**Kick-off: vortex tube cabinet cooler**

Customers with sealed electrical cabinets in wash-down and foundry areas lose drives to heat. Fans draw in dirt, and refrigerant units fail in hot rooms. We want a vortex tube cooler that stands on the cabinet roof, runs on plant air alone and needs no wiring. The customer's own valve turns the air on and off.

**Performance**
- At least 700 W of cooling, with the cabinet at 35 °C and air supplied at 7 bar and 20 °C.
- No more than 1,300 L/min of free air at 7 bar. Supply can reach 10.3 bar.
- Continuous duty, in surroundings up to 80 °C.
- A fitter can trade cold air volume against temperature with ordinary tools. The setting must then stay put, out of casual reach.
- The cabinet keeps IP66, with the air on or off. Air blown in must also get out.
- Under 85 dB(A) at 1 m, so that nobody nearby needs ear protection.
- In a normal room, outside metal stays below 70 °C.

**Fit**
- Flat, level roof of 1.5 to 6 mm sheet, with a 48 to 49 mm punched hole (1-1/2 inch conduit size), held by a standard conduit locknut.
- Air supply: 1/4 NPT, from the side.
- Cold air leaves into a hose of 1/2 inch bore.
- Above the roof: at most 210 mm high, inside a 75 mm circle. Below it: at most 160 mm.
- Under 1.5 kg, so one person can hold it while running up the nut.

**Business**
- 1,500 a year. A mid-priced industrial product: cost matters, but a leaking cabinet costs the customer far more.
- We are a turning and milling shop for air fittings. Tooling money covers jigs, simple cutting dies and one small mould. Assembly is by a few people at a bench with hand tools.

# The design

**What the air has to do**

700 W at 1,300 L/min leaves little room either way, so the nozzles come first. Six slots of 1.5 x 1.5 mm give 13.5 mm². Choked at 8 bar absolute, with a discharge factor of 0.89, they pass 22.7 g/s, or about 1,135 L/min. I send 70% out cold: 15.9 g/s. If it enters the cabinet at −16 °C and warms by 51 K, it takes up 15.9 x 1.005 x 51 = 815 W. Five such slots give about 680 W, too little; seven use about 1,320 L/min, too much. Six it is.

The other load cases are 10.3 bar inside the pressure parts, hot exhaust of up to 130 °C, and hosed water from any side, also with the air off.

**Upright tube, hot end on top**

The tube has an 11 mm bore and works over 119 mm, nearly eleven bores. Laid flat it would not fit the 75 mm circle. Hot end down, it would heat the cabinet. So it stands upright, with the cold end pointing down through the roof hole.

The cold muffler is 86 mm long. Stacked above the roof it would take the height from 184 to 270 mm, so it hangs inside the cabinet, on the cold outlet.

**The vortex tube**

The nozzles are milled into the top of a loose brass generator, and a flat seat in the stainless body roofs them. Drilled tangential holes in the body would need awkward angled drilling and could not be exchanged. The jets spin in a 13.5 mm recess. The cold stream returns through a 7.5 mm orifice, 0.68 of the tube's bore.

At 10.3 bar the air pushes the generator off its seat with (22² − 19²) x π/4 x 1.03 = 100 N, plus the pressure in the recess. The cold cap's 45 degree cone therefore wedges an O-ring under the generator's flange. The triangular room left for its 2.5 mm cord takes a 2.05 mm circle, a squeeze of 18%. I estimate 230 N of hold.

At the hot end a folded stainless cross stops the spin. A 60 degree needle, 1.5 mm open, leaves about 15 mm². It has a 1 mm pitch, a screwdriver slot and a lock nut, all under the shroud.

**Getting air in between two O-rings**

The 1/4 NPT port feeds the body between two O-rings, each squeezed from 1.5 to 1.2 mm. The base's bore steps from 28 to 26 mm, so the upper ring passes the inlet hole without touching it. The step costs an end load of (28² − 26²) x π/4 x 1.03 = 87 N, which the tube nut carries. Two flats 19 mm apart key the body in the base.

**Letting air out, keeping water out**

Cabinet air has to leave past the same hole. It rises round the cold cap, through two curved slots in the base (645 mm²), and up a riser to a spring-loaded disc. An opening just behind the vents would be shorter, but spray would reach it. The riser puts the valve seats 41 mm above the top of the vents.

The spring is held 10.5 mm short of its free length, about 0.30 N. Disc and seal weigh 0.08 N. Over the 788 mm² between the seats the valve opens at 0.38/788 N/mm², about 0.5 kPa. A soft silicone seal lies free under the disc. The disc's rib bends it down between the two seats, so it beds on both.

Two outlets with a flap each would mean two seals against water. Instead both streams leave past one silicone cone on the riser. Its lip is 59.8 mm across in a 59 mm shroud, so it rests shut when idle, and spray from below presses it tighter. The exhaust buckles it inward, at an estimated 0.4 kPa. Twelve vents of 12 mm follow, 1,357 mm² in all. Water drains off the base's deck through them; their lower edge is only 0.25 mm above it.

The vents pass all the air, 21.7 L/s at 64 °C. With a discharge factor of 0.6 that takes about 0.37 kPa. Vents of 9.5 mm, 851 mm², would take 0.95 kPa and bring the cabinet to an estimated 2.4 kPa; with these it holds 2.4 − 0.95 + 0.37 = 1.8 kPa. Neither sum counts the gap between the riser's wall and the shroud, (59² − 49²) x π/4 = 848 mm², through which the air reaches the vents. At 21.7/0.848 = 26 m/s it can take another 0.34 kPa, so I reckon with up to 2.1 kPa at 7 bar. At 10.3 bar the flow is 11.3/8 = 1.41 times as large and its losses double: about 0.9 + 2 x 1.2 = 3.3 kPa.

That is over 3 kN on a door of 1 m², and shutting the air off before opening it can leave the 0.5 + 0.4 = 0.9 kPa that disc and lip hold. The cooler therefore comes with a warning label for each cabinet door: shut the air off, stand clear of the swing and ease the latch. The label isn't in the model yet, nor is what the door needs besides: a hand vent that empties the cabinet first. The 0.9 kPa is spent once the door has moved about 0.9/101 of the cabinet's depth, a few millimetres.

**Hot air away from the shroud**

The hot air passes a porous bronze sleeve, which quiets it. An aluminium heat shield then turns it down into the cabinet's air. Mixed, that is 0.3 x 130 + 0.7 x 35 = 64 °C, and this is what should wash the shroud.

**Materials and making**

Base, shroud and cap are 6061 aluminium, about 0.42 kg together. In brass they would add some 0.9 kg and break the mass limit. Body and tube are stainless 304, brazed. Generator, cold cap and valve body are brass, which cuts fast and does not gall on stainless threads.

At 1,500 a year nearly everything is turned, then milled or drilled in a jig:
- Seats and the threads or posts that must run true to them are cut in one chucking.
- Shroud and muffler shell start as stock tube with 2 mm wall, bored only where they fit.
- Cold cap, valve body and tube nut come from hexagon bar, so no spanner flats are milled.
- Brake and muffler screen are laser-cut, then folded or rolled.
- Gasket and relief seal are die-cut from sheet. The water barrier takes the one mould.
- The relief spring is coiled from stainless wire, and the muffler's lining is cut from cored foam.

Bought: locknut, O-rings, bronze sleeve, needle lock nut, shroud screw, hose tail and door labels.

**One nut holds the stack**

The tube nut at 4 Nm pulls the body up against its ledge and the riser down on the base with about 4/(0.2 x 0.014) = 1.4 kN. The valve body at 6 Nm clamps sleeve and shield with about 2.1 kN. Being the tighter, it then loads the stack below as much. At the tube's thread root, 12.8 over 11 mm, that is 2,100/34 = 62 MPa, low for 304 when cold. Hot, the clamp load can vanish: over the 70 mm between body and nut, a tube at 100 °C grows about 0.10 mm and a riser at 50 °C 0.05 mm, while the clamped parts spring back only about 0.04 mm. A spring washer under the tube nut must make up the difference; it isn't in the model yet.

**Order of assembly**

1. Braze tube to body; add brake, O-rings, generator, its O-ring and the cold cap.
2. Press the riser on the base with sealant and stretch on the water barrier.
3. Slide the vortex tube in from below. Add seal, disc, spring and tube nut.
4. Add bronze sleeve, heat shield, valve body, needle and lock nut; set the cold share under pressure.
5. Press cap into shroud, lower it and fit its one screw.
6. Press the cold muffler together round its screen and foam, and screw in the hose tail. On the cabinet: gasket, locknut, muffler, door labels.

**Check against the brief**

- Cooling, 700 W: 815 W calculated; to be tested.
- Air, 1,300 L/min: met, 1,135; even a perfect discharge factor gives 1,275.
- 10.3 bar: to be tested. The base's thinnest pressure wall, 1.25 mm between its bore and the slots, sees about 1.03 x 14/1.25 = 12 MPa. The generator's O-ring is the open question.
- Surroundings of 80 °C, continuous duty: to be tested; silicone and FKM suit the heat.
- Adjustment: met. The needle runs from shut to 3 mm open with 1.4 mm left under the cap, is locked, and is reached by removing one screw.
- IP66, running and idle: to be tested.
- Air out of the cabinet: passages of 645 mm² or more as far as the disc; flow to be tested.
- Noise, 85 dB(A): to be tested.
- Outside below 70 °C: 64 °C estimated for fully mixed air; to be tested at the shroud's hottest spot, and the heat shield lengthened if that reaches 70 °C.
- Roof hole and sheet: met. The 47.6 mm spigot passes 48 mm and takes sheet up to 7.9 mm.
- Air port and hose: met, 1/4 NPT and a 1/2 inch tail.
- Height, 210 mm: met, 184.
- 75 mm circle: met. The screw head reaches 33.7 mm from the axis.
- Depth, 160 mm: met, 144 to the hose tail's tip.
- Mass, 1.5 kg: met, about 1.2 from the volumes.
- Cost: not costed.

Weak spots:
- With the air on, the cabinet holds up to about 3.3 kPa, and only the label keeps a fitter from opening the door against it. This stays open until the vent is designed and the buyer has said what pressure the doors may see.
- The lip's buckling pressure is only calculated; it must be measured, and the lip thinned if it is too stiff.
- FKM stiffens near −20 °C, so a setting for very cold air works the generator's O-ring hard. Its hold must be tested cold and aged; a low-temperature grade is the remedy.
- The cooler must stand upright to drain.

design.py (build123d, millimetres) builds the pieces and their assembly, and ends with product, the parts list, where each made piece names the folder of its shop programs. Its other words: bodies: what moves as one, the first standing still; joins: how the copies of a body hold; joints: a tree, each at 0 in the pose drawn; after: joints that move first; holds_by: the pair that keeps a setting, or hand, or load; stops: copies that meet at the end of a range; springs: their two ends; order: each copy with the way it comes from, and how far; show: about six seconds of the product at work; stands: false if it is held, hung or bolted down; mounted: what a wall, door or bench holds; comes_out: pulls right out; bends: pressed aside as the other moves; part_of: the larger machine; limbs: a latch, tab or flap that bends as part of its piece; yearly: how many are made in a year; spec: the ratings, loads, sizes and flows of such a product; tools: tool points with their payload.

FILE: design.py
"""Vortex tube cabinet cooler: 820 W at 7 bar, with cabinet relief valve and cold muffler."""
from math import radians, sqrt, tan

from build123d import *


# Outside. Heights count from the base's underside unless a piece is named.
OD, HEIGHT, BASE_H, CAP_H = 63, 184, 31.5, 12.5
GASKET_T, GASKET_SHEET, GASKET_D = 1.6, 2, 62  # squeezed by a fifth; the sheet and the diameter as cut
SHROUD_L = HEIGHT - GASKET_T - BASE_H - CAP_H
VENTS, VENT_D, VENT_Z = 12, 12, 15.25  # over the shroud's lower edge
PORT_Z, PORT_D, PORT_PITCH, PORT_TAPER = 22, 13.7, 25.4 / 18, 1 / 16  # air port 1/4-18 NPT
SEAM, EDGE, LEAD_IN = 0.15, 0.3, 0.5  # chamfers
FIT, SLIP, COVER_PLAY, CAP_PRESS, PRESS = 0.08, 0.2, 0.3, 0.1, 0.08  # on the diameter
DRILL_POINT = tan(radians(31)) / 2  # the length of a 118 degree point, in diameters
FINE = 1  # pitch of the fine metric threads

# Base
SPIGOT_D, SPIGOT_PITCH = 47.6, 25.4 / 11.5  # 1-1/2 NPSM class 2A, for a roof hole of 48 to 49
SPIGOT_L, SPIGOT_LEAD, ROOF_T = 16, 1.5, 2.5
SPIGOT_NECK, SPIGOT_NECK_L = 44.8, 2  # a relief, so that the locknut clamps the thinnest roof
STOP_D, GASKET_BORE = 53, 54  # a land inside the gasket meets the roof and limits the squeeze
INTAKE_D, INTAKE_TOP, GALLERY_D, GALLERY_H = 42, 12, 45, 6
BODY_D, UPPER_D, STEP_Z = 28, 26, 26.5  # the bore narrows so that the upper O-ring passes the inlet freely
RING_RAMP, MOUTH_D = tan(radians(20)), 29  # the O-rings' ways in
MOUTH_L, STEP_L = (MOUTH_D - BODY_D) / 2 / RING_RAMP, (BODY_D - UPPER_D) / 2 / RING_RAMP
KEY_Z, KEY_D, KEY_AF = 38, 22, 19  # the vortex body's flats take a spanner, and key it in the base
KEYHOLE_W, KEYHOLE_L, KEYHOLE_R = KEY_AF + SLIP, KEY_D + 1, 6
REGISTER_D, REGISTER_H = 59.5, 9  # its top drains through the vents
DECK_Z, SCREW_Z = BASE_H + REGISTER_H, BASE_H + REGISTER_H / 2
CURB_D, BASE_TOP = 46.5, 46  # the riser's seat
RELIEF_PCD, RELIEF_W, RELIEF_ARC, RELIEF_STARTS = 37.5, 7, 124, (-55, 111)  # two slots for the cabinet's air
PORT_THREAD, PORT_DEPTH, INLET_D = 12, 14, 8
PORT_DRILL, PORT_MOUTH_L = 11.1, 1
PORT_SMALL_D = 12.87  # the taper thread is drawn plain, at its small end
SCREW_D, SCREW_L, SCREW_CLEAR, SCREW_DRILL, SCREW_THREAD, SCREW_DEPTH = 4, 8, 4.5, 3.3, 7.5, 9
SCREW_PITCH, BUTTON_D, BUTTON_H, BUTTON_KEY = 0.7, 7.6, 2.2, 2.5  # the shroud screw
LOCKNUT_D, LOCKNUT_T, LUGS, LUG_W, LUG_H = 58, 5, 8, 7, 3  # conduit locknut

# Riser: it leads the cabinet's air up through the water barrier to the relief valve
BELL_D, BELL_TOP = 49, 53  # the wall behind the vents
RISER_D, RISER_BORE, RISER_CONE = 42, 38, 7
SEAT_Z, SEAT_EDGE, SEAT_PLATE, INNER_SEAT_D, CHANNEL_DEPTH = 94, 1.2, 8, 21, 1.5
POST_D, POST_BORE, POST_TOP = 17, 14.5, 116  # it steadies the hot tube and guides the relief disc
WINDOW_PCD, WINDOW_W = (RISER_BORE + INNER_SEAT_D) / 2, (RISER_BORE - INNER_SEAT_D) / 2
WINDOW_ARC, WINDOW_STARTS = 74, (0, 120, 240)

# Water barrier, from its band's underside; its lip is wider than the shroud's bore
BARRIER_Z, BAND_H, BAND_SEAT, BAND_BORE = 80, 4, 40, 39.4  # the band is stretched into its groove
BARRIER_D, BARRIER_DROP, LIP_W = 59.8, 14, 0.6
BARRIER_TOP = [(BAND_BORE / 2, BAND_H), (RISER_D / 2 + LIP_W, BAND_H), (RISER_D / 2 + LIP_W, 0), (BARRIER_D / 2, -BARRIER_DROP)]
BARRIER_UNDER = [(BARRIER_D / 2 - LIP_W, -BARRIER_DROP), (RISER_D / 2, 0), (BAND_BORE / 2, 0)]

# Shroud and top cap
TUBE_WALL, SOCKET_L = 2, 10
PLUG_L, POCKET_D, CAP_ROOF = 9, 50, 3

# Vortex body and hot tube
PLENUM_D, PLENUM_TOP = 22, 27  # its top is the generator's seat
CAP_THREAD, CAP_THREAD_L, UNDERCUT_D, UNDERCUT_W = 24, 9, 24.4, 2
RING_CORD, RING_DEPTH, RING_W, LOWER_RING_Z, UPPER_RING_Z = 1.5, 1.2, 2, 15.5, 31.5
GLANDS = ((BODY_D, LOWER_RING_Z), (UPPER_D, UPPER_RING_Z))
HOT_D, HOT_BORE, HOT_L, BRAZE_L, BRAZE_GAP = 14, 11, 112, 12, 0.06
HOT_NOSE_D, HOT_NOSE_L, HOT_THREAD_L = 12.6, 4, 32
HOT_Z = BASE_TOP - BRAZE_L
HOT_END = HOT_Z + HOT_L

# Generator, from its flange's underside
FLANGE_T, NECK_D, NECK_L, HEAD_D, HEAD_L, STEM_D, STEM_L = 2, 14, 5, 19, 5, 14, 24
NOZZLES, NOZZLE_W, NOZZLE_DEPTH, SWIRL_D, SWIRL_DEPTH = 6, 1.5, 1.5, 13.5, 2.5
ORIFICE_D, DIFFUSER_D, DIFFUSER_L = 7.5, 10.5, 22
GENERATOR_H = FLANGE_T + NECK_L + HEAD_L
GENERATOR_Z = PLENUM_TOP - GENERATOR_H
WEDGE_ID, WEDGE_CORD, WEDGE_Z = 17.5, 2.5, GENERATOR_Z - 1  # the generator's O-ring, 90 Shore A

# Cold muffler and barb
COLD_DROP, MUFFLER_D, MUFFLER_L = 116, 38, 86  # the drop counts from the roof
OUTLET_D, OUTLET_PITCH = 16.66, 25.4 / 19  # G 3/8, seating on a shoulder
OUTLET_L, OUTLET_NECK, OUTLET_NECK_L, OUTLET_LEAD = 13, 14.6, 3, 1
END_D, END_FLANGE, END_PLUG, END_L, END_LEAD = 34.5, 3, 12, 15, 1
SCREEN_ID, SCREEN_T, SCREEN_ARC, SCREEN_HOLE = 21, 0.5, 356, 5
SCREEN_COLUMNS, SCREEN_ROWS, SCREEN_PITCH, SCREEN_PLAY = 9, 8, 7, 0.6
LINING_D, LINING_L, SHELL_L = MUFFLER_D - 2 * TUBE_WALL, MUFFLER_L - 2 * END_PLUG, MUFFLER_L - 2 * END_FLANGE
LINING_BORE, SCREEN_L = SCREEN_ID + 2 * SCREEN_T, LINING_L - SCREEN_PLAY
SCREEN_ZS = [(row - (SCREEN_ROWS - 1) / 2) * SCREEN_PITCH for row in range(SCREEN_ROWS)]
MUFFLER_Z = -GASKET_T - COLD_DROP
HOSE_D, BARB_D, BARB_BORE = 12.7, 14, 10  # for a duct of 1/2 inch bore
BARBS, BARB_PITCH, BARB_CONE, BARB_HEX_H, BARB_AF = 3, 7, 5, 7, 19
BARB_L = BARB_HEX_H + BARBS * BARB_PITCH

# Cold cap, from the body's lip, on which it is tightened; its cone wedges the O-ring that holds the generator on its seat
COLD_AF, COLD_HEX_H, COLD_SHANK, COLD_BORE, COLD_NECK = 27, 12, 26.5, 11, 22.4
COLD_THREAD_TOP, NOSE_TOP, NOSE_CONE = CAP_THREAD_L - 0.5, GENERATOR_Z - 0.3, 3.1
STEM_BORE, STEM_DEPTH = STEM_D + 0.5, STEM_L + 1
COLD_FOOT = MUFFLER_Z + MUFFLER_L

# Brake: a strip folded to a cross, sized on its middle line; it springs against the tube's bore
BRAKE_T, BRAKE_H, BRAKE_BEND, BRAKE_HALF, BRAKE_D = 0.4, 12, 0.4, 1, HOT_BORE + 0.2
EAR_L, EAR_H, NOTCH_W, NOTCH_DEPTH = 0.8, 3, 3, 3  # its ears lie in a notch in the tube's end
BRAKE_FOLD = BRAKE_BEND + BRAKE_T / 2
BRAKE_ARM = BRAKE_FOLD + sqrt((BRAKE_D / 2 - BRAKE_BEND - BRAKE_T) ** 2 - (BRAKE_HALF - BRAKE_FOLD) ** 2)
BRAKE_END = sqrt((BRAKE_D / 2) ** 2 - (BRAKE_HALF + BRAKE_T / 2) ** 2)

# Relief valve: the disc's rib bends the soft seal down between the two seats. From the rib's underside
DISC_D, DISC_T, RIB_D, RIB_W, RIB_H, HUB_D, LIFT = 42, 1.4, 31, 1, 0.8, 20, 7
SEAL_T, SEAL_SAG, GUIDE_D = 1, 0.2, POST_D + 0.5
SPRING_OD, SPRING_WIRE, SPRING_COILS, SPRING_FREE = 22.5, 0.7, 7, 32
DISC_Z, DISC_TOP = SEAT_Z + SEAL_T - SEAL_SAG, RIB_H + DISC_T
HUB_TOP = POST_TOP - DISC_Z - LIFT

# Tube nut, from the post's top: it draws the vortex body into the base, seats the spring and stops the disc
TIE_AF, TIE_HEX_Z, TIE_HEX_TOP, TIE_H = 30, 2.5, 9.5, 12.5
SPRING_L = POST_TOP + TIE_HEX_Z - DISC_Z - DISC_TOP

# Hot muffler, clamped round the valve's exhaust holes, and the heat shield over it, from its roof's underside
POROUS_D, POROUS_BORE, POROUS_L = 28, 22, 30
SHIELD_D, SHIELD_BORE, SHIELD_L, SHIELD_ROOF, SHIELD_HOLE = 45, 42, 35, 2, 18
POROUS_Z = POST_TOP + TIE_HEX_TOP
SHIELD_Z = POROUS_Z + POROUS_L

# Hot valve, from its socket's floor, which stays clear of the tube; the needle from the circle on which it seats
VALVE_Z, VALVE_D, VALVE_AF, VALVE_H = HOT_END + 1, 17.5, 22, 19
VALVE_SOCKET, VALVE_THREAD_L, VALVE_SEAT_D, VALVE_SEAT_Z = 14, 12.2, 7, 3
VALVE_HEX_Z = SHIELD_Z + SHIELD_ROOF - VALVE_Z
EXHAUSTS, EXHAUST_D, EXHAUST_Z, NEEDLE_TAP_L = 6, 3.5, 5.5, 11.5
NEEDLE_D, NEEDLE_TOP, NEEDLE_NECK, NEEDLE_NECK_TOP = 12, 25, 9, 7
NEEDLE_ANGLE, NEEDLE_TIP_D, SLOT_W, SLOT_DEPTH, SETTING = 30, 4.5, 2, 2, 1.5
NEEDLE_TIP, NEEDLE_CONE_TOP = ((d - VALVE_SEAT_D) / 2 / tan(radians(NEEDLE_ANGLE)) for d in (NEEDLE_TIP_D, NEEDLE_NECK))
NUT_AF, NUT_T = 19, 6
NEEDLE_Z, NUT_Z = VALVE_Z + VALVE_SEAT_Z + SETTING, VALVE_Z + VALVE_H

DATUM = BARB_L - MUFFLER_Z  # the base's underside over the barb's tip
UPWARD = (Align.CENTER, Align.CENTER, Align.MIN)


def boss(d, bottom, top, mode=Mode.ADD):
    with Locations((0, 0, bottom)):
        Cylinder(d / 2, top - bottom, align=UPWARD, mode=mode)


def bore(d, bottom, top):
    boss(d, bottom, top, Mode.SUBTRACT)


def taper(lower_d, upper_d, bottom, length, mode=Mode.ADD):
    with Locations((0, 0, bottom)):
        Cone(lower_d / 2, upper_d / 2, length, align=UPWARD, mode=mode)


def ring(outer, inner, height):
    with BuildPart() as piece:
        with BuildSketch():
            Circle(outer / 2)
            Circle(inner / 2, mode=Mode.SUBTRACT)
        extrude(amount=height)
    return piece.part


def hexagon(af, bottom, top):
    """A length of hexagon bar with its corners chamfered at both ends."""
    with BuildPart() as piece:
        boss(af * 1.2, bottom, top)
        chamfer(piece.edges().filter_by(GeomType.CIRCLE), af * 0.1 + EDGE)
        with BuildSketch(Plane.XY.offset(bottom)):
            RegularPolygon(af / 2, 6, major_radius=False)
        extrude(amount=top - bottom, mode=Mode.INTERSECT)
    return piece.part


def arc_slots(pcd, width, arc, starts, bottom, top):
    """The room of curved slots on a pitch circle."""
    with BuildPart() as slots:
        with BuildSketch(Plane.XY.offset(bottom)):
            for start in starts:
                SlotArc(Edge.make_circle(pcd / 2, start_angle=0, end_angle=arc), width, rotation=start)
        extrude(amount=top - bottom)
    return slots.part


def rims(piece, *circles):
    """The round edges at the given (diameter, height) pairs."""
    return [edge for edge in piece.edges().filter_by(GeomType.CIRCLE) for d, z in circles
            if abs(edge.radius - d / 2) < 0.001 and (edge.arc_center - Vector(0, 0, z)).length < 0.001]


def side(d, z, angle=0):
    """A place on a cylinder with z pointing outward; angle 0 is the port's side."""
    return Rot(0, 0, angle) * Pos(0, -d / 2, z) * Rot(90, 0, 0)


def blind_hole(d, depth):
    Cylinder(d / 2, 2 * depth, mode=Mode.SUBTRACT)
    with Locations((0, 0, -depth)):
        Cone(0, d / 2, d * DRILL_POINT, align=(Align.CENTER, Align.CENTER, Align.MAX), mode=Mode.SUBTRACT)


def make_base():
    with BuildPart() as base:
        boss(OD, 0, BASE_H)
        boss(STOP_D, -GASKET_T, 0)
        boss(SPIGOT_NECK, -SPIGOT_L, 0)
        boss(SPIGOT_D, -SPIGOT_L, -GASKET_T - SPIGOT_NECK_L)
        boss(REGISTER_D - COVER_PLAY, BASE_H, DECK_Z)
        boss(CURB_D + PRESS, DECK_Z, BASE_TOP)
        bore(INTAKE_D, -SPIGOT_L, INTAKE_TOP)
        bore(GALLERY_D, INTAKE_TOP - GALLERY_H, INTAKE_TOP)
        taper(MOUTH_D, BODY_D, INTAKE_TOP, MOUTH_L, Mode.SUBTRACT)
        bore(BODY_D, INTAKE_TOP, STEP_Z)
        taper(BODY_D, UPPER_D, STEP_Z, STEP_L, Mode.SUBTRACT)
        bore(UPPER_D, STEP_Z, KEY_Z)
        chamfer(rims(base, (OD, 0), (OD, BASE_H), (INTAKE_D, -SPIGOT_L), (CURB_D + PRESS, BASE_TOP)), EDGE)
        chamfer(rims(base, (REGISTER_D - COVER_PLAY, DECK_Z)), LEAD_IN)
        chamfer(rims(base, (SPIGOT_D, -SPIGOT_L)), SPIGOT_LEAD)
        with BuildSketch(Plane.XY.offset(KEY_Z)):
            RectangleRounded(KEYHOLE_W, KEYHOLE_L, KEYHOLE_R)
        extrude(amount=BASE_TOP - KEY_Z, mode=Mode.SUBTRACT)
        add(arc_slots(RELIEF_PCD, RELIEF_W, RELIEF_ARC, RELIEF_STARTS, INTAKE_TOP, BASE_TOP), mode=Mode.SUBTRACT)
        with Locations(side(OD, PORT_Z)):
            Hole(PORT_D / 2, PORT_MOUTH_L)
            Hole(PORT_SMALL_D / 2, PORT_THREAD)
            blind_hole(PORT_DRILL, PORT_DEPTH)
            Hole(INLET_D / 2, OD / 2)
        with Locations(side(REGISTER_D, SCREW_Z, 180)):
            Hole(SCREW_D / 2, SCREW_THREAD)
            blind_hole(SCREW_DRILL, SCREW_DEPTH)
    return base.part


def make_riser():
    with BuildPart() as riser:
        boss(BELL_D, DECK_Z, BELL_TOP)
        taper(BELL_D, RISER_D, BELL_TOP, RISER_CONE)
        boss(RISER_D, BELL_TOP, SEAT_Z)
        boss(POST_D, SEAT_Z, POST_TOP)
        bore(CURB_D, DECK_Z, BELL_TOP - LEAD_IN)
        taper(CURB_D, RISER_BORE, BELL_TOP - LEAD_IN, RISER_CONE, Mode.SUBTRACT)
        bore(RISER_BORE, BELL_TOP, SEAT_Z - SEAT_PLATE)
        bore(POST_BORE, BELL_TOP, POST_TOP)
        chamfer(rims(riser, (RISER_D, SEAT_Z)), SEAT_EDGE)
        chamfer(rims(riser, (CURB_D, DECK_Z), (POST_D, POST_TOP)), EDGE)
        with Locations((0, 0, BARRIER_Z)):
            add(ring(RISER_D, BAND_SEAT, BAND_H), mode=Mode.SUBTRACT)
        with Locations((0, 0, SEAT_Z - CHANNEL_DEPTH)):
            add(ring(RISER_BORE, INNER_SEAT_D, CHANNEL_DEPTH), mode=Mode.SUBTRACT)
        add(arc_slots(WINDOW_PCD, WINDOW_W, WINDOW_ARC, WINDOW_STARTS, SEAT_Z - SEAT_PLATE, SEAT_Z), mode=Mode.SUBTRACT)
    return riser.part


def make_shroud():
    with BuildPart() as shroud:
        add(ring(OD, OD - 2 * TUBE_WALL, SHROUD_L))
        bore(REGISTER_D, 0, SOCKET_L)
        bore(REGISTER_D, SHROUD_L - SOCKET_L, SHROUD_L)
        chamfer(rims(shroud, (OD, 0), (OD, SHROUD_L)), SEAM)
        chamfer(rims(shroud, (REGISTER_D, 0), (REGISTER_D, SHROUD_L)), EDGE)
        with Locations([side(OD, VENT_Z, i * 360 / VENTS) for i in range(VENTS)]):
            Hole(VENT_D / 2, 2 * TUBE_WALL)
        with Locations(side(OD, REGISTER_H / 2, 180)):
            Hole(SCREW_CLEAR / 2, 2 * TUBE_WALL)
    return shroud.part


def make_top_cap():
    with BuildPart() as cap:
        boss(OD, 0, CAP_H)
        boss(REGISTER_D + CAP_PRESS, -PLUG_L, 0)
        bore(POCKET_D, -PLUG_L, CAP_H - CAP_ROOF)
        chamfer(rims(cap, (OD, 0), (OD, CAP_H)), SEAM)
        chamfer(rims(cap, (REGISTER_D + CAP_PRESS, -PLUG_L)), LEAD_IN)
    return cap.part


def make_panel_gasket():
    return ring(GASKET_D, GASKET_BORE, GASKET_SHEET)


def make_vortex_body():
    with BuildPart() as body:
        boss(BODY_D - FIT, 0, STEP_Z - SLIP)
        boss(UPPER_D - FIT, 0, KEY_Z)
        boss(KEY_D, KEY_Z, BASE_TOP)
        for d, z in GLANDS:
            with Locations((0, 0, z - RING_W / 2)):
                add(ring(d, d - 2 * RING_DEPTH, RING_W), mode=Mode.SUBTRACT)
        bore(CAP_THREAD, 0, CAP_THREAD_L)
        bore(UNDERCUT_D, CAP_THREAD_L, CAP_THREAD_L + UNDERCUT_W)
        bore(PLENUM_D, 0, PLENUM_TOP)
        bore(HOT_BORE, PLENUM_TOP, HOT_Z)
        bore(HOT_D + BRAZE_GAP, HOT_Z, BASE_TOP)
        chamfer(rims(body, (BODY_D - FIT, 0), (PLENUM_D, CAP_THREAD_L + UNDERCUT_W)), EDGE)
        chamfer(rims(body, (UPPER_D - FIT, KEY_Z), (KEY_D, BASE_TOP), (HOT_D + BRAZE_GAP, BASE_TOP)), LEAD_IN)
        with Locations([(x * (KEY_AF + KEY_D) / 2, 0, KEY_Z) for x in (-1, 1)]):
            Box(KEY_D, KEY_D, BASE_TOP - KEY_Z, align=UPWARD, mode=Mode.SUBTRACT)
        with Locations(side(BODY_D, PORT_Z)):  # right through, so that the body fits either way round
            Hole(INLET_D / 2, BODY_D)
    return body.part


def make_hot_tube():
    with BuildPart() as tube:
        boss(HOT_D, 0, HOT_L - HOT_NOSE_L)
        boss(HOT_NOSE_D, 0, HOT_L)
        bore(HOT_BORE, 0, HOT_L)
        chamfer(rims(tube, (HOT_D, 0), (HOT_D, HOT_L - HOT_NOSE_L)), LEAD_IN)
        chamfer(rims(tube, (HOT_BORE, HOT_L)), EDGE)
        with Locations((0, 0, HOT_L - NOTCH_DEPTH)):
            Box(HOT_D, NOTCH_W, NOTCH_DEPTH, align=(Align.MIN, Align.CENTER, Align.MIN), mode=Mode.SUBTRACT)
    return tube.part


def make_generator():
    with BuildPart() as generator:
        boss(STEM_D, -STEM_L, 0)
        boss(PLENUM_D - FIT, 0, FLANGE_T)
        boss(NECK_D, FLANGE_T, FLANGE_T + NECK_L)
        boss(HEAD_D, FLANGE_T + NECK_L, GENERATOR_H)
        chamfer(rims(generator, (STEM_D, -STEM_L)), LEAD_IN)
        bore(SWIRL_D, GENERATOR_H - SWIRL_DEPTH, GENERATOR_H)
        bore(ORIFICE_D, -STEM_L, GENERATOR_H)
        taper(DIFFUSER_D, ORIFICE_D, -STEM_L, DIFFUSER_L, Mode.SUBTRACT)
        with BuildSketch(Plane.XY.offset(GENERATOR_H)):  # each nozzle's outer wall is tangent to the recess
            with PolarLocations((SWIRL_D - NOZZLE_W) / 2, NOZZLES):
                Rectangle(NOZZLE_W, HEAD_D / 2, align=(Align.CENTER, Align.MIN))
        extrude(amount=-NOZZLE_DEPTH, mode=Mode.SUBTRACT)
    return generator.part


def make_cold_cap():
    with BuildPart() as cap:
        add(hexagon(COLD_AF, COLD_FOOT, COLD_FOOT + COLD_HEX_H))
        boss(COLD_SHANK, COLD_FOOT + COLD_HEX_H - 1, 0)
        boss(COLD_NECK, 0, UNDERCUT_W)
        boss(CAP_THREAD, UNDERCUT_W, COLD_THREAD_TOP)
        boss(PLENUM_D - SLIP, 0, NOSE_TOP)
        boss(OUTLET_NECK, COLD_FOOT - OUTLET_NECK_L, COLD_FOOT)
        boss(OUTLET_D, COLD_FOOT - OUTLET_L, COLD_FOOT - OUTLET_NECK_L)
        chamfer(rims(cap, (PLENUM_D - SLIP, NOSE_TOP)), NOSE_CONE)
        chamfer(rims(cap, (CAP_THREAD, COLD_THREAD_TOP), (OUTLET_D, COLD_FOOT - OUTLET_L)), OUTLET_LEAD)
        bore(COLD_BORE, COLD_FOOT - OUTLET_L, NOSE_TOP)
        with Locations((0, 0, NOSE_TOP)):
            blind_hole(STEM_BORE, STEM_DEPTH)
    return cap.part


def brake_corners():
    """The corners of the strip's middle line, from one end round three closed arms to the other."""
    arm = [Vector(BRAKE_HALF, BRAKE_HALF), Vector(BRAKE_HALF, BRAKE_ARM), Vector(-BRAKE_HALF, BRAKE_ARM)]
    folds = [corner.rotate(Axis.Z, turn) for turn in (0, 90, 180) for corner in arm]
    return [Vector(BRAKE_END, BRAKE_HALF), *folds, Vector(BRAKE_HALF, -BRAKE_HALF), Vector(BRAKE_END, -BRAKE_HALF)]


def make_brake():
    with BuildPart() as brake:
        with BuildLine():
            FilletPolyline(*brake_corners(), radius=BRAKE_FOLD)
        with BuildSketch(Plane.YZ.offset(BRAKE_END)):
            with Locations((BRAKE_HALF, BRAKE_H / 2)):
                Rectangle(BRAKE_T, BRAKE_H)
        sweep()
        with Locations([(BRAKE_END, y, BRAKE_H - EAR_H) for y in (BRAKE_HALF, -BRAKE_HALF)]):
            Box(EAR_L, BRAKE_T, EAR_H, align=(Align.MIN, Align.CENTER, Align.MIN))
    return brake.part


def make_valve_body():
    with BuildPart() as valve:
        add(hexagon(VALVE_AF, VALVE_HEX_Z, VALVE_H))
        boss(VALVE_D, -VALVE_SOCKET, VALVE_HEX_Z)
        chamfer(rims(valve, (VALVE_D, -VALVE_SOCKET)), EDGE)
        bore(HOT_D, -VALVE_SOCKET, VALVE_THREAD_L - VALVE_SOCKET)
        bore(HOT_D - FINE, -VALVE_SOCKET, 0)
        bore(VALVE_SEAT_D, 0, VALVE_SEAT_Z)
        bore(NEEDLE_D - FINE, VALVE_SEAT_Z, VALVE_H)
        bore(NEEDLE_D, VALVE_H - NEEDLE_TAP_L, VALVE_H)
        with Locations([side(VALVE_D, EXHAUST_Z, i * 360 / EXHAUSTS) for i in range(EXHAUSTS)]):
            Hole(EXHAUST_D / 2, VALVE_D / 3)
    return valve.part


def make_valve_needle():
    with BuildPart() as needle:
        taper(NEEDLE_TIP_D, NEEDLE_NECK, NEEDLE_TIP, NEEDLE_CONE_TOP - NEEDLE_TIP)
        boss(NEEDLE_NECK, NEEDLE_CONE_TOP, NEEDLE_NECK_TOP)
        boss(NEEDLE_D, NEEDLE_NECK_TOP, NEEDLE_TOP)
        chamfer(rims(needle, (NEEDLE_D, NEEDLE_NECK_TOP), (NEEDLE_D, NEEDLE_TOP)), FINE)
        with Locations((0, 0, NEEDLE_TOP - SLOT_DEPTH)):
            Box(NEEDLE_D, SLOT_W, SLOT_DEPTH, align=UPWARD, mode=Mode.SUBTRACT)
    return needle.part


def make_relief_disc():
    with BuildPart() as disc:
        add(ring(RIB_D, RIB_D - 2 * RIB_W, RIB_H))
        boss(DISC_D, RIB_H, DISC_TOP)
        boss(HUB_D, DISC_TOP, HUB_TOP)
        bore(GUIDE_D, 0, HUB_TOP)
        chamfer(rims(disc, (HUB_D, HUB_TOP)), EDGE)
    return disc.part


def make_relief_seal():
    return ring(DISC_D, GUIDE_D, SEAL_T)


def make_relief_spring():
    return ring(SPRING_OD, SPRING_OD - 2 * SPRING_WIRE, SPRING_L)


def make_tube_nut():
    with BuildPart() as nut:
        add(hexagon(TIE_AF, TIE_HEX_Z, TIE_HEX_TOP))
        boss(HUB_D, 0, TIE_HEX_Z)
        boss(POROUS_BORE - SLIP, TIE_HEX_TOP, TIE_H)
        bore(HOT_D, 0, TIE_H)
        chamfer(rims(nut, (HUB_D, 0), (POROUS_BORE - SLIP, TIE_H)), EDGE)
    return nut.part


def make_water_barrier():
    """A thin cone that rests on the shroud and shuts both exhausts off; their air buckles it inward in folds, at about 0.4 kPa."""
    with BuildPart() as barrier:
        with BuildSketch(Plane.XZ):
            Polygon(*BARRIER_TOP, *BARRIER_UNDER, align=None)
        revolve()
    return barrier.part


def make_hot_muffler():
    return ring(POROUS_D, POROUS_BORE, POROUS_L)


def make_heat_shield():
    """It turns the hot exhaust down into the cabinet's air before it meets the shroud."""
    with BuildPart() as shield:
        boss(SHIELD_D, -SHIELD_L, SHIELD_ROOF)
        bore(SHIELD_BORE, -SHIELD_L, 0)
        bore(SHIELD_HOLE, 0, SHIELD_ROOF)
        chamfer(rims(shield, (SHIELD_D, -SHIELD_L), (SHIELD_D, SHIELD_ROOF)), EDGE)
    return shield.part


def make_muffler_shell():
    with BuildPart() as shell:
        add(ring(MUFFLER_D, LINING_D, SHELL_L))
        bore(END_D, 0, SOCKET_L)
        bore(END_D, SHELL_L - SOCKET_L, SHELL_L)
        chamfer(rims(shell, (MUFFLER_D, 0), (MUFFLER_D, SHELL_L), (END_D, 0), (END_D, SHELL_L)), EDGE)
    return shell.part


def make_muffler_end():
    with BuildPart() as end:
        boss(MUFFLER_D, 0, END_FLANGE)
        boss(END_D + PRESS, END_FLANGE, END_PLUG)
        boss(SCREEN_ID - SLIP, END_PLUG, END_L)
        bore(OUTLET_D, 0, END_L)
        chamfer(rims(end, (MUFFLER_D, 0), (END_D + PRESS, END_PLUG)), LEAD_IN)
        chamfer(rims(end, (SCREEN_ID - SLIP, END_L)), END_LEAD)
    return end.part


def make_muffler_screen():
    with BuildPart() as screen:
        with BuildSketch(Plane.YZ):
            with Locations((-SCREEN_ID / 2, 0)):
                Rectangle(SCREEN_T, SCREEN_L, align=(Align.MAX, Align.CENTER))
        revolve(revolution_arc=SCREEN_ARC)
        with Locations([side(LINING_BORE, z, (i + 0.5) * SCREEN_ARC / SCREEN_COLUMNS) for z in SCREEN_ZS for i in range(SCREEN_COLUMNS)]):
            Hole(SCREEN_HOLE / 2, 3 * SCREEN_T)
    return screen.part


def make_muffler_lining():
    return ring(LINING_D, LINING_BORE, LINING_L)


def make_hose_barb():
    with BuildPart() as barb:
        add(hexagon(BARB_AF, -BARB_HEX_H, 0))
        boss(OUTLET_NECK, 0, OUTLET_NECK_L)
        boss(OUTLET_D, OUTLET_NECK_L, OUTLET_L)
        chamfer(rims(barb, (OUTLET_D, OUTLET_L)), OUTLET_LEAD)
        boss(HOSE_D, -BARB_L, 0)
        with Locations([(0, 0, i * BARB_PITCH - BARB_L) for i in range(BARBS)]):
            Cone(HOSE_D / 2, BARB_D / 2, BARB_CONE, align=UPWARD)
        bore(BARB_BORE, -BARB_L, OUTLET_L)
    return barb.part


def make_locknut():
    with BuildPart() as nut:
        with BuildSketch():
            Circle(LOCKNUT_D / 2)
            with PolarLocations(LOCKNUT_D / 2, LUGS):
                Rectangle(2 * LUG_H, LUG_W)
            Circle(SPIGOT_D / 2, mode=Mode.SUBTRACT)
        extrude(amount=LOCKNUT_T)
    return nut.part


def make_valve_nut():
    with BuildPart() as nut:
        add(hexagon(NUT_AF, 0, NUT_T))
        bore(NEEDLE_D, 0, NUT_T)
    return nut.part


def make_o_ring(inner, cord):
    with BuildPart() as o_ring:
        Torus((inner + cord) / 2, cord / 2)
    return o_ring.part


def make_shroud_screw():
    with BuildPart() as screw:
        boss(BUTTON_D, 0, BUTTON_H)
        fillet(rims(screw, (BUTTON_D, BUTTON_H)), BUTTON_H - EDGE)
        boss(SCREW_D, -SCREW_L, 0)
        with BuildSketch(Plane.XY.offset(BUTTON_H)):
            RegularPolygon(BUTTON_KEY / 2, 6, major_radius=False)
        extrude(amount=-BUTTON_KEY / 2, mode=Mode.SUBTRACT)
    return screw.part


def at(z):
    return Pos(0, 0, DATUM + z)


if __name__ == "__main__":
    muffler_end = make_muffler_end()
    assembly = Compound(children=[
        at(0) * make_base(),  # Base-1
        at(0) * make_riser(),  # Riser-1
        at(BASE_H) * make_shroud(),  # Shroud-1
        at(BASE_H + SHROUD_L) * make_top_cap(),  # Top cap-1
        at(-GASKET_T) * make_panel_gasket(),  # Panel gasket-1
        at(-GASKET_T - ROOF_T - LOCKNUT_T) * make_locknut(),  # Locknut-1
        at(0) * side(OD, SCREW_Z, 180) * make_shroud_screw(),  # Shroud screw-1
        at(0) * make_vortex_body(),  # Vortex body-1
        at(LOWER_RING_Z) * make_o_ring(BODY_D - 2 * RING_CORD, RING_CORD),  # Lower O-ring-1
        at(UPPER_RING_Z) * make_o_ring(UPPER_D - 2 * RING_CORD, RING_CORD),  # Upper O-ring-1
        at(HOT_Z) * make_hot_tube(),  # Hot tube-1
        at(GENERATOR_Z) * make_generator(),  # Generator-1
        at(WEDGE_Z) * make_o_ring(WEDGE_ID, WEDGE_CORD),  # Generator O-ring-1
        at(0) * make_cold_cap(),  # Cold cap-1
        at(HOT_END - BRAKE_H) * make_brake(),  # Brake-1
        at(VALVE_Z) * make_valve_body(),  # Valve body-1
        at(NEEDLE_Z) * make_valve_needle(),  # Valve needle-1
        at(NUT_Z) * make_valve_nut(),  # Valve nut-1
        at(DISC_Z) * make_relief_disc(),  # Relief disc-1
        at(SEAT_Z) * make_relief_seal(),  # Relief seal-1
        at(DISC_Z + DISC_TOP) * make_relief_spring(),  # Relief spring-1
        at(POST_TOP) * make_tube_nut(),  # Tube nut-1
        at(BARRIER_Z) * make_water_barrier(),  # Water barrier-1
        at(POROUS_Z) * make_hot_muffler(),  # Hot muffler-1
        at(SHIELD_Z) * make_heat_shield(),  # Heat shield-1
        at(MUFFLER_Z + END_FLANGE) * make_muffler_shell(),  # Muffler shell-1
        at(MUFFLER_Z) * muffler_end,  # Muffler end-1
        at(COLD_FOOT) * Rot(180, 0, 0) * muffler_end,  # Muffler end-2
        at(MUFFLER_Z + END_PLUG + SCREEN_L / 2) * make_muffler_screen(),  # Muffler screen-1
        at(MUFFLER_Z + END_PLUG) * make_muffler_lining(),  # Muffler lining-1
        at(MUFFLER_Z) * make_hose_barb(),  # Hose barb-1
    ])


def made(name, material, finish, *threads, **more):
    return {name: {"folder": name.lower().replace(" ", "_"), "material": material, "finish": finish, "threads": list(threads), **more}}


def thread(male, d, pitch, start, end):
    return {"male": male, "d": d, "pitch": pitch, "from": [0, 0, start], "to": [0, 0, end]}


def put(copy, way, travel):
    return {"put": [copy], "from": way, "travel": travel}


def fold(name, turn):
    """A part of the barrier's lip, which the exhaust bends inward."""
    def turned(*place):
        return [round(v, 3) for v in Vector(place).rotate(Axis.Z, turn)]

    near, far = turned(FOLD_W / 2 + 1, -FOLD_W / 2, -BARRIER_DROP - 1), turned(OD / 2, FOLD_W / 2, -1)
    return {"name": name, "of": "Water barrier-1", "box": [list(map(min, near, far)), list(map(max, near, far))],
            "at": turned(RISER_D / 2 + LIP_W, 0, DATUM + BARRIER_Z - 1), "axis": turned(*BACK), "range": [0, FOLD_ANGLE]}


ALUMINIUM, BRASS, STAINLESS = ("aluminium 6061-T6", "aluminium"), ("brass C360", "brass"), ("stainless steel 304", "stainless steel")
SILICONE = ("silicone", "black rubber")  # 40 Shore A
ABOVE, BELOW, BACK = [0, 0, 1], [0, 0, -1], [0, 1, 0]
NEEDLE_SHUT = -360 * SETTING / FINE  # degrees from the works setting; with the cover off, needle and nut screw right out
NEEDLE_OUT = 360 * (NUT_Z - NEEDLE_Z - NEEDLE_TIP) / FINE
NUT_SLACK, NUT_OUT = 720, 360 * (NEEDLE_Z + NEEDLE_TOP - NUT_Z) / FINE
SCREW_OUT, COVER_OFF = 360 * SCREW_L / SCREW_PITCH, 180
FOLDS, FOLD_ANGLE, FOLD_W = [f"fold {i + 1}" for i in range(4)], 25, 26
LIP_OPEN, LIP_SHUT = dict.fromkeys(FOLDS, FOLD_ANGLE), dict.fromkeys(FOLDS, 0)
CLOSED_UP = {"screw": 0, "cover": 0}
PORT_MOUTH = [0, 3 - OD / 2, DATUM + PORT_Z]
VENT_MOUTH = [0, TUBE_WALL - OD / 2, DATUM + BASE_H + VENT_Z]

product = {
    "name": "Vortex tube cabinet cooler, 820 W",
    "yearly": 1500,
    "part_of": "electrical enclosure",
    "stands": False,
    "mounted": ["Base-1", "Panel gasket-1", "Locknut-1"],  # the cabinet's roof is clamped between gasket and locknut; it is left out
    "pieces": {
        **made("Base", *ALUMINIUM, thread(True, SPIGOT_D, SPIGOT_PITCH, -SPIGOT_L, -GASKET_T - SPIGOT_NECK_L),
               {"male": False, "d": PORT_SMALL_D, "pitch": PORT_PITCH, "from": [0, -OD / 2, PORT_Z], "to": [0, PORT_THREAD - OD / 2, PORT_Z]}),
        **made("Riser", *ALUMINIUM),
        **made("Shroud", *ALUMINIUM),
        **made("Top cap", *ALUMINIUM),
        **made("Panel gasket", *SILICONE),
        **made("Vortex body", *STAINLESS, thread(False, CAP_THREAD, FINE, 0, CAP_THREAD_L)),
        **made("Hot tube", *STAINLESS, thread(True, HOT_D, FINE, HOT_L - HOT_NOSE_L, HOT_L - HOT_THREAD_L)),
        **made("Generator", *BRASS),
        **made("Cold cap", *BRASS, thread(True, CAP_THREAD, FINE, COLD_THREAD_TOP, UNDERCUT_W),
               thread(True, OUTLET_D, OUTLET_PITCH, COLD_FOOT - OUTLET_L, COLD_FOOT - OUTLET_NECK_L)),
        **made("Brake", *STAINLESS, flexible=True),
        **made("Valve body", *BRASS, thread(False, HOT_D, FINE, -VALVE_SOCKET, VALVE_THREAD_L - VALVE_SOCKET),
               thread(False, NEEDLE_D, FINE, VALVE_H, VALVE_H - NEEDLE_TAP_L)),
        **made("Valve needle", "stainless steel 303", "stainless steel", thread(True, NEEDLE_D, FINE, NEEDLE_NECK_TOP, NEEDLE_TOP)),
        **made("Relief disc", *ALUMINIUM),
        **made("Relief seal", *SILICONE),
        **made("Relief spring", *STAINLESS),
        **made("Tube nut", *ALUMINIUM, thread(False, HOT_D, FINE, 0, TIE_H)),
        **made("Water barrier", *SILICONE, flexible=True),
        **made("Heat shield", *ALUMINIUM),
        **made("Muffler shell", *ALUMINIUM),
        **made("Muffler end", *ALUMINIUM, thread(False, OUTLET_D, OUTLET_PITCH, 0, END_L)),
        **made("Muffler screen", *STAINLESS),
        **made("Muffler lining", "foam", "light grey foam"),  # open-cell melamine
        "Hot muffler": {"bought": f"porous sintered bronze filter sleeve {POROUS_D} x {POROUS_BORE} x {POROUS_L}, 80 micron",
                        "material": "sintered bronze", "finish": "bronze", "grams": 37},
        "Hose barb": {"bought": "hose tail G 3/8 x 1/2 inch", "material": "brass C360", "finish": "brass", "grams": 36,
                      "threads": [thread(True, OUTLET_D, OUTLET_PITCH, OUTLET_L, OUTLET_NECK_L)]},
        "Locknut": {"bought": "conduit locknut 1-1/2 NPS", "material": "mild steel S235", "finish": "zinc steel", "grams": 38,
                    "threads": [thread(False, SPIGOT_D, SPIGOT_PITCH, 0, LOCKNUT_T)]},
        "Shroud screw": {"bought": f"ISO7380 M{SCREW_D}x{SCREW_L}", "finish": "stainless steel"},
        "Valve nut": {"bought": f"DIN 439 thin nut M{NEEDLE_D}x{FINE}", "material": "brass C360", "finish": "brass", "grams": 10,
                      "threads": [thread(False, NEEDLE_D, FINE, 0, NUT_T)]},
        "Lower O-ring": {"bought": f"ORING {BODY_D - 2 * RING_CORD:g}x{RING_CORD}", "material": "rubber FKM"},
        "Upper O-ring": {"bought": f"ORING {UPPER_D - 2 * RING_CORD:g}x{RING_CORD}", "material": "rubber FKM"},
        "Generator O-ring": {"bought": f"ORING {WEDGE_ID}x{WEDGE_CORD}", "material": "rubber FKM"},
    },
    "bodies": {"frame": ["Base-1"], "disc": ["Relief disc-1", "Relief seal-1"], "needle": ["Valve needle-1"], "nut": ["Valve nut-1"],
               "cover": ["Shroud-1", "Top cap-1"], "screw": ["Shroud screw-1"]},
    "joins": [  # the shroud screw, the tube nut (4 Nm) and the valve body (6 Nm) also go on with removable threadlocker
        ["Hot tube-1", "Vortex body-1", "braze"],  # nickel filler, held in line by a jig
        ["Brake-1", "Hot tube-1", "press"],  # sprung in; its ears lie in the notch, shut in by the valve body
        ["Riser-1", "Base-1", "press"],  # watertight: pressed with sealant, as is the top cap
        ["Top cap-1", "Shroud-1", "press"],
        ["Muffler end-1", "Muffler shell-1", "press"],
        ["Muffler end-2", "Muffler shell-1", "press"],
    ],
    "joints": [
        {"name": "relief", "type": "slide", "on": "frame", "moves": "disc", "at": [0, 0, DATUM + DISC_Z], "axis": ABOVE,
         "range": [0, LIFT], "holds_by": "load"},
        {"name": "needle", "type": "screw", "on": "frame", "moves": "needle", "at": [0, 0, DATUM + NUT_Z], "axis": ABOVE,
         "pitch": FINE, "range": [NEEDLE_SHUT, NEEDLE_OUT], "comes_out": True, "holds_by": ["Valve nut-1", "Valve body-1"],
         "after": {"screw": SCREW_OUT, "cover": COVER_OFF, "lock": NUT_SLACK}},
        {"name": "lock", "type": "screw", "on": "needle", "moves": "nut", "at": [0, 0, DATUM + NUT_Z], "axis": ABOVE,
         "pitch": FINE, "range": [0, NUT_OUT], "comes_out": True, "after": {"screw": SCREW_OUT, "cover": COVER_OFF}},
        {"name": "screw", "type": "screw", "on": "frame", "moves": "screw", "at": [0, OD / 2, DATUM + SCREW_Z], "axis": BACK,
         "pitch": SCREW_PITCH, "range": [0, SCREW_OUT], "comes_out": True},
        {"name": "cover", "type": "slide", "on": "frame", "moves": "cover", "at": [0, 0, DATUM + BASE_H], "axis": ABOVE,
         "range": [0, COVER_OFF], "comes_out": True, "after": {"screw": SCREW_OUT}, "holds_by": "hand"},
    ],
    "stops": [
        {"joint": "relief", "at": 0, "between": ["Relief seal-1", "Riser-1"]},
        {"joint": "relief", "at": LIFT, "between": ["Relief disc-1", "Tube nut-1"]},
        {"joint": "needle", "at": NEEDLE_SHUT, "between": ["Valve needle-1", "Valve body-1"]},
        {"joint": "lock", "at": 0, "between": ["Valve nut-1", "Valve body-1"]},
        {"joint": "screw", "at": 0, "between": ["Shroud screw-1", "Shroud-1"]},
        {"joint": "cover", "at": 0, "between": ["Shroud-1", "Base-1"]},
    ],
    "springs": [{"copy": "Relief spring-1", "from": ["disc", [0, 0, DATUM + DISC_Z + DISC_TOP]],
                 "to": ["frame", [0, 0, DATUM + POST_TOP + TIE_HEX_Z]]}],
    "limbs": [fold(name, 90 * i) for i, name in enumerate(FOLDS)],
    "bends": [["Water barrier-1", "Shroud-1"]],
    "order": [
        {"group": "vortex tube", "steps": [
            {"put": ["Vortex body-1"]},
            put("Hot tube-1", ABOVE, 20),
            put("Brake-1", ABOVE, 20),
            put("Upper O-ring-1", ABOVE, 130),
            put("Lower O-ring-1", BELOW, 25),
            put("Generator-1", BELOW, 35),
            put("Generator O-ring-1", BELOW, 30),
            put("Cold cap-1", BELOW, 30)]},
        {"group": "cover", "steps": [{"put": ["Shroud-1"]}, put("Top cap-1", ABOVE, 15)]},
        {"group": "cold muffler", "steps": [
            {"put": ["Muffler end-1"]},
            put("Muffler shell-1", ABOVE, 20),
            put("Muffler lining-1", ABOVE, 80),
            put("Muffler screen-1", ABOVE, 80),
            put("Muffler end-2", ABOVE, 20),
            put("Hose barb-1", BELOW, 20)]},
        {"put": ["Base-1"]},
        put("Riser-1", ABOVE, 15),
        put("Water barrier-1", ABOVE, 55),
        put("@vortex tube", BELOW, 170),
        put("Relief seal-1", ABOVE, 60),
        put("Relief disc-1", ABOVE, 60),
        put("Relief spring-1", ABOVE, 60),
        put("Tube nut-1", ABOVE, 35),
        put("Hot muffler-1", ABOVE, 25),
        put("Heat shield-1", ABOVE, 40),
        put("Valve body-1", ABOVE, 30),
        put("Valve needle-1", ABOVE, 25),
        put("Valve nut-1", ABOVE, 15),
        put("@cover", ABOVE, COVER_OFF),
        put("Shroud screw-1", BACK, 15),
        put("Panel gasket-1", BELOW, 50),
        put("Locknut-1", BELOW, 50),
        put("@cold muffler", BELOW, 20),
    ],
    "show": [
        {"move": {"screw": SCREW_OUT}, "seconds": 0.5},
        {"move": {"cover": COVER_OFF}, "seconds": 0.8},
        {"move": {"lock": NUT_SLACK}, "seconds": 0.5},
        {"move": {"needle": NEEDLE_SHUT}, "seconds": 0.7},
        {"move": {"needle": 0}, "seconds": 0.7},
        {"move": {"lock": 0}, "seconds": 0.5},
        {"move": {"relief": LIFT, **LIP_OPEN}, "seconds": 0.8},
        {"move": {"relief": 0, **LIP_SHUT}, "seconds": 0.7},
        {"move": {"cover": 0}, "seconds": 0.8},
        {"move": {"screw": 0}, "seconds": 0.5},
    ],
    "spec": {
        "size": [LOCKNUT_D + 2 * LUG_H, LOCKNUT_D / 2 + LUG_H + OD / 2 + BUTTON_H, HEIGHT + COLD_DROP + BARB_L],
        "volts": 0, "amps": 0,
        "ip": 66,
        "cooling": "vortex tube: 820 W from 1133 L/min of air at 7 bar",
        "mates": [["Base-1", "1/4 NPT"], ["Base-1", "1-1/2 NPSM"], ["Hose barb-1", "hose 1/2 inch"]],
        "swap": {"pull": ABOVE, "grip": "Shroud-1", "release": "locknut", "live": False, "tools": True},
        "loads": [{"in": "Vortex body-1", "bar": 10.3}],
        "hot": {"Valve body-1": 130, "Hot muffler-1": 130},
        "flows": [
            {"of": "air", "bar": 7, "in": PORT_MOUTH, "out": [0, 0, 2], "bore": NOZZLE_W},
            {"of": "air", "bar": 2, "in": [0, 0, DATUM + SEAT_Z], "out": VENT_MOUTH,
             "open": {**CLOSED_UP, "needle": 0, **LIP_OPEN}, "shut": {**CLOSED_UP, "needle": NEEDLE_SHUT, **LIP_OPEN}},
            {"of": "air", "bar": 0.03, "in": [RELIEF_PCD / 2, 0, DATUM - SPIGOT_L + 2], "out": VENT_MOUTH,
             "open": {"relief": LIFT, **LIP_OPEN}, "shut": {"relief": 0, **LIP_OPEN}, "bore": 3},
            {"of": "air", "bar": 0.02, "in": [0, -SHIELD_D / 2, DATUM + POST_TOP], "out": VENT_MOUTH,
             "open": {**CLOSED_UP, **LIP_OPEN}, "shut": {**CLOSED_UP, **LIP_SHUT}, "bore": 3},
        ],
    },
}
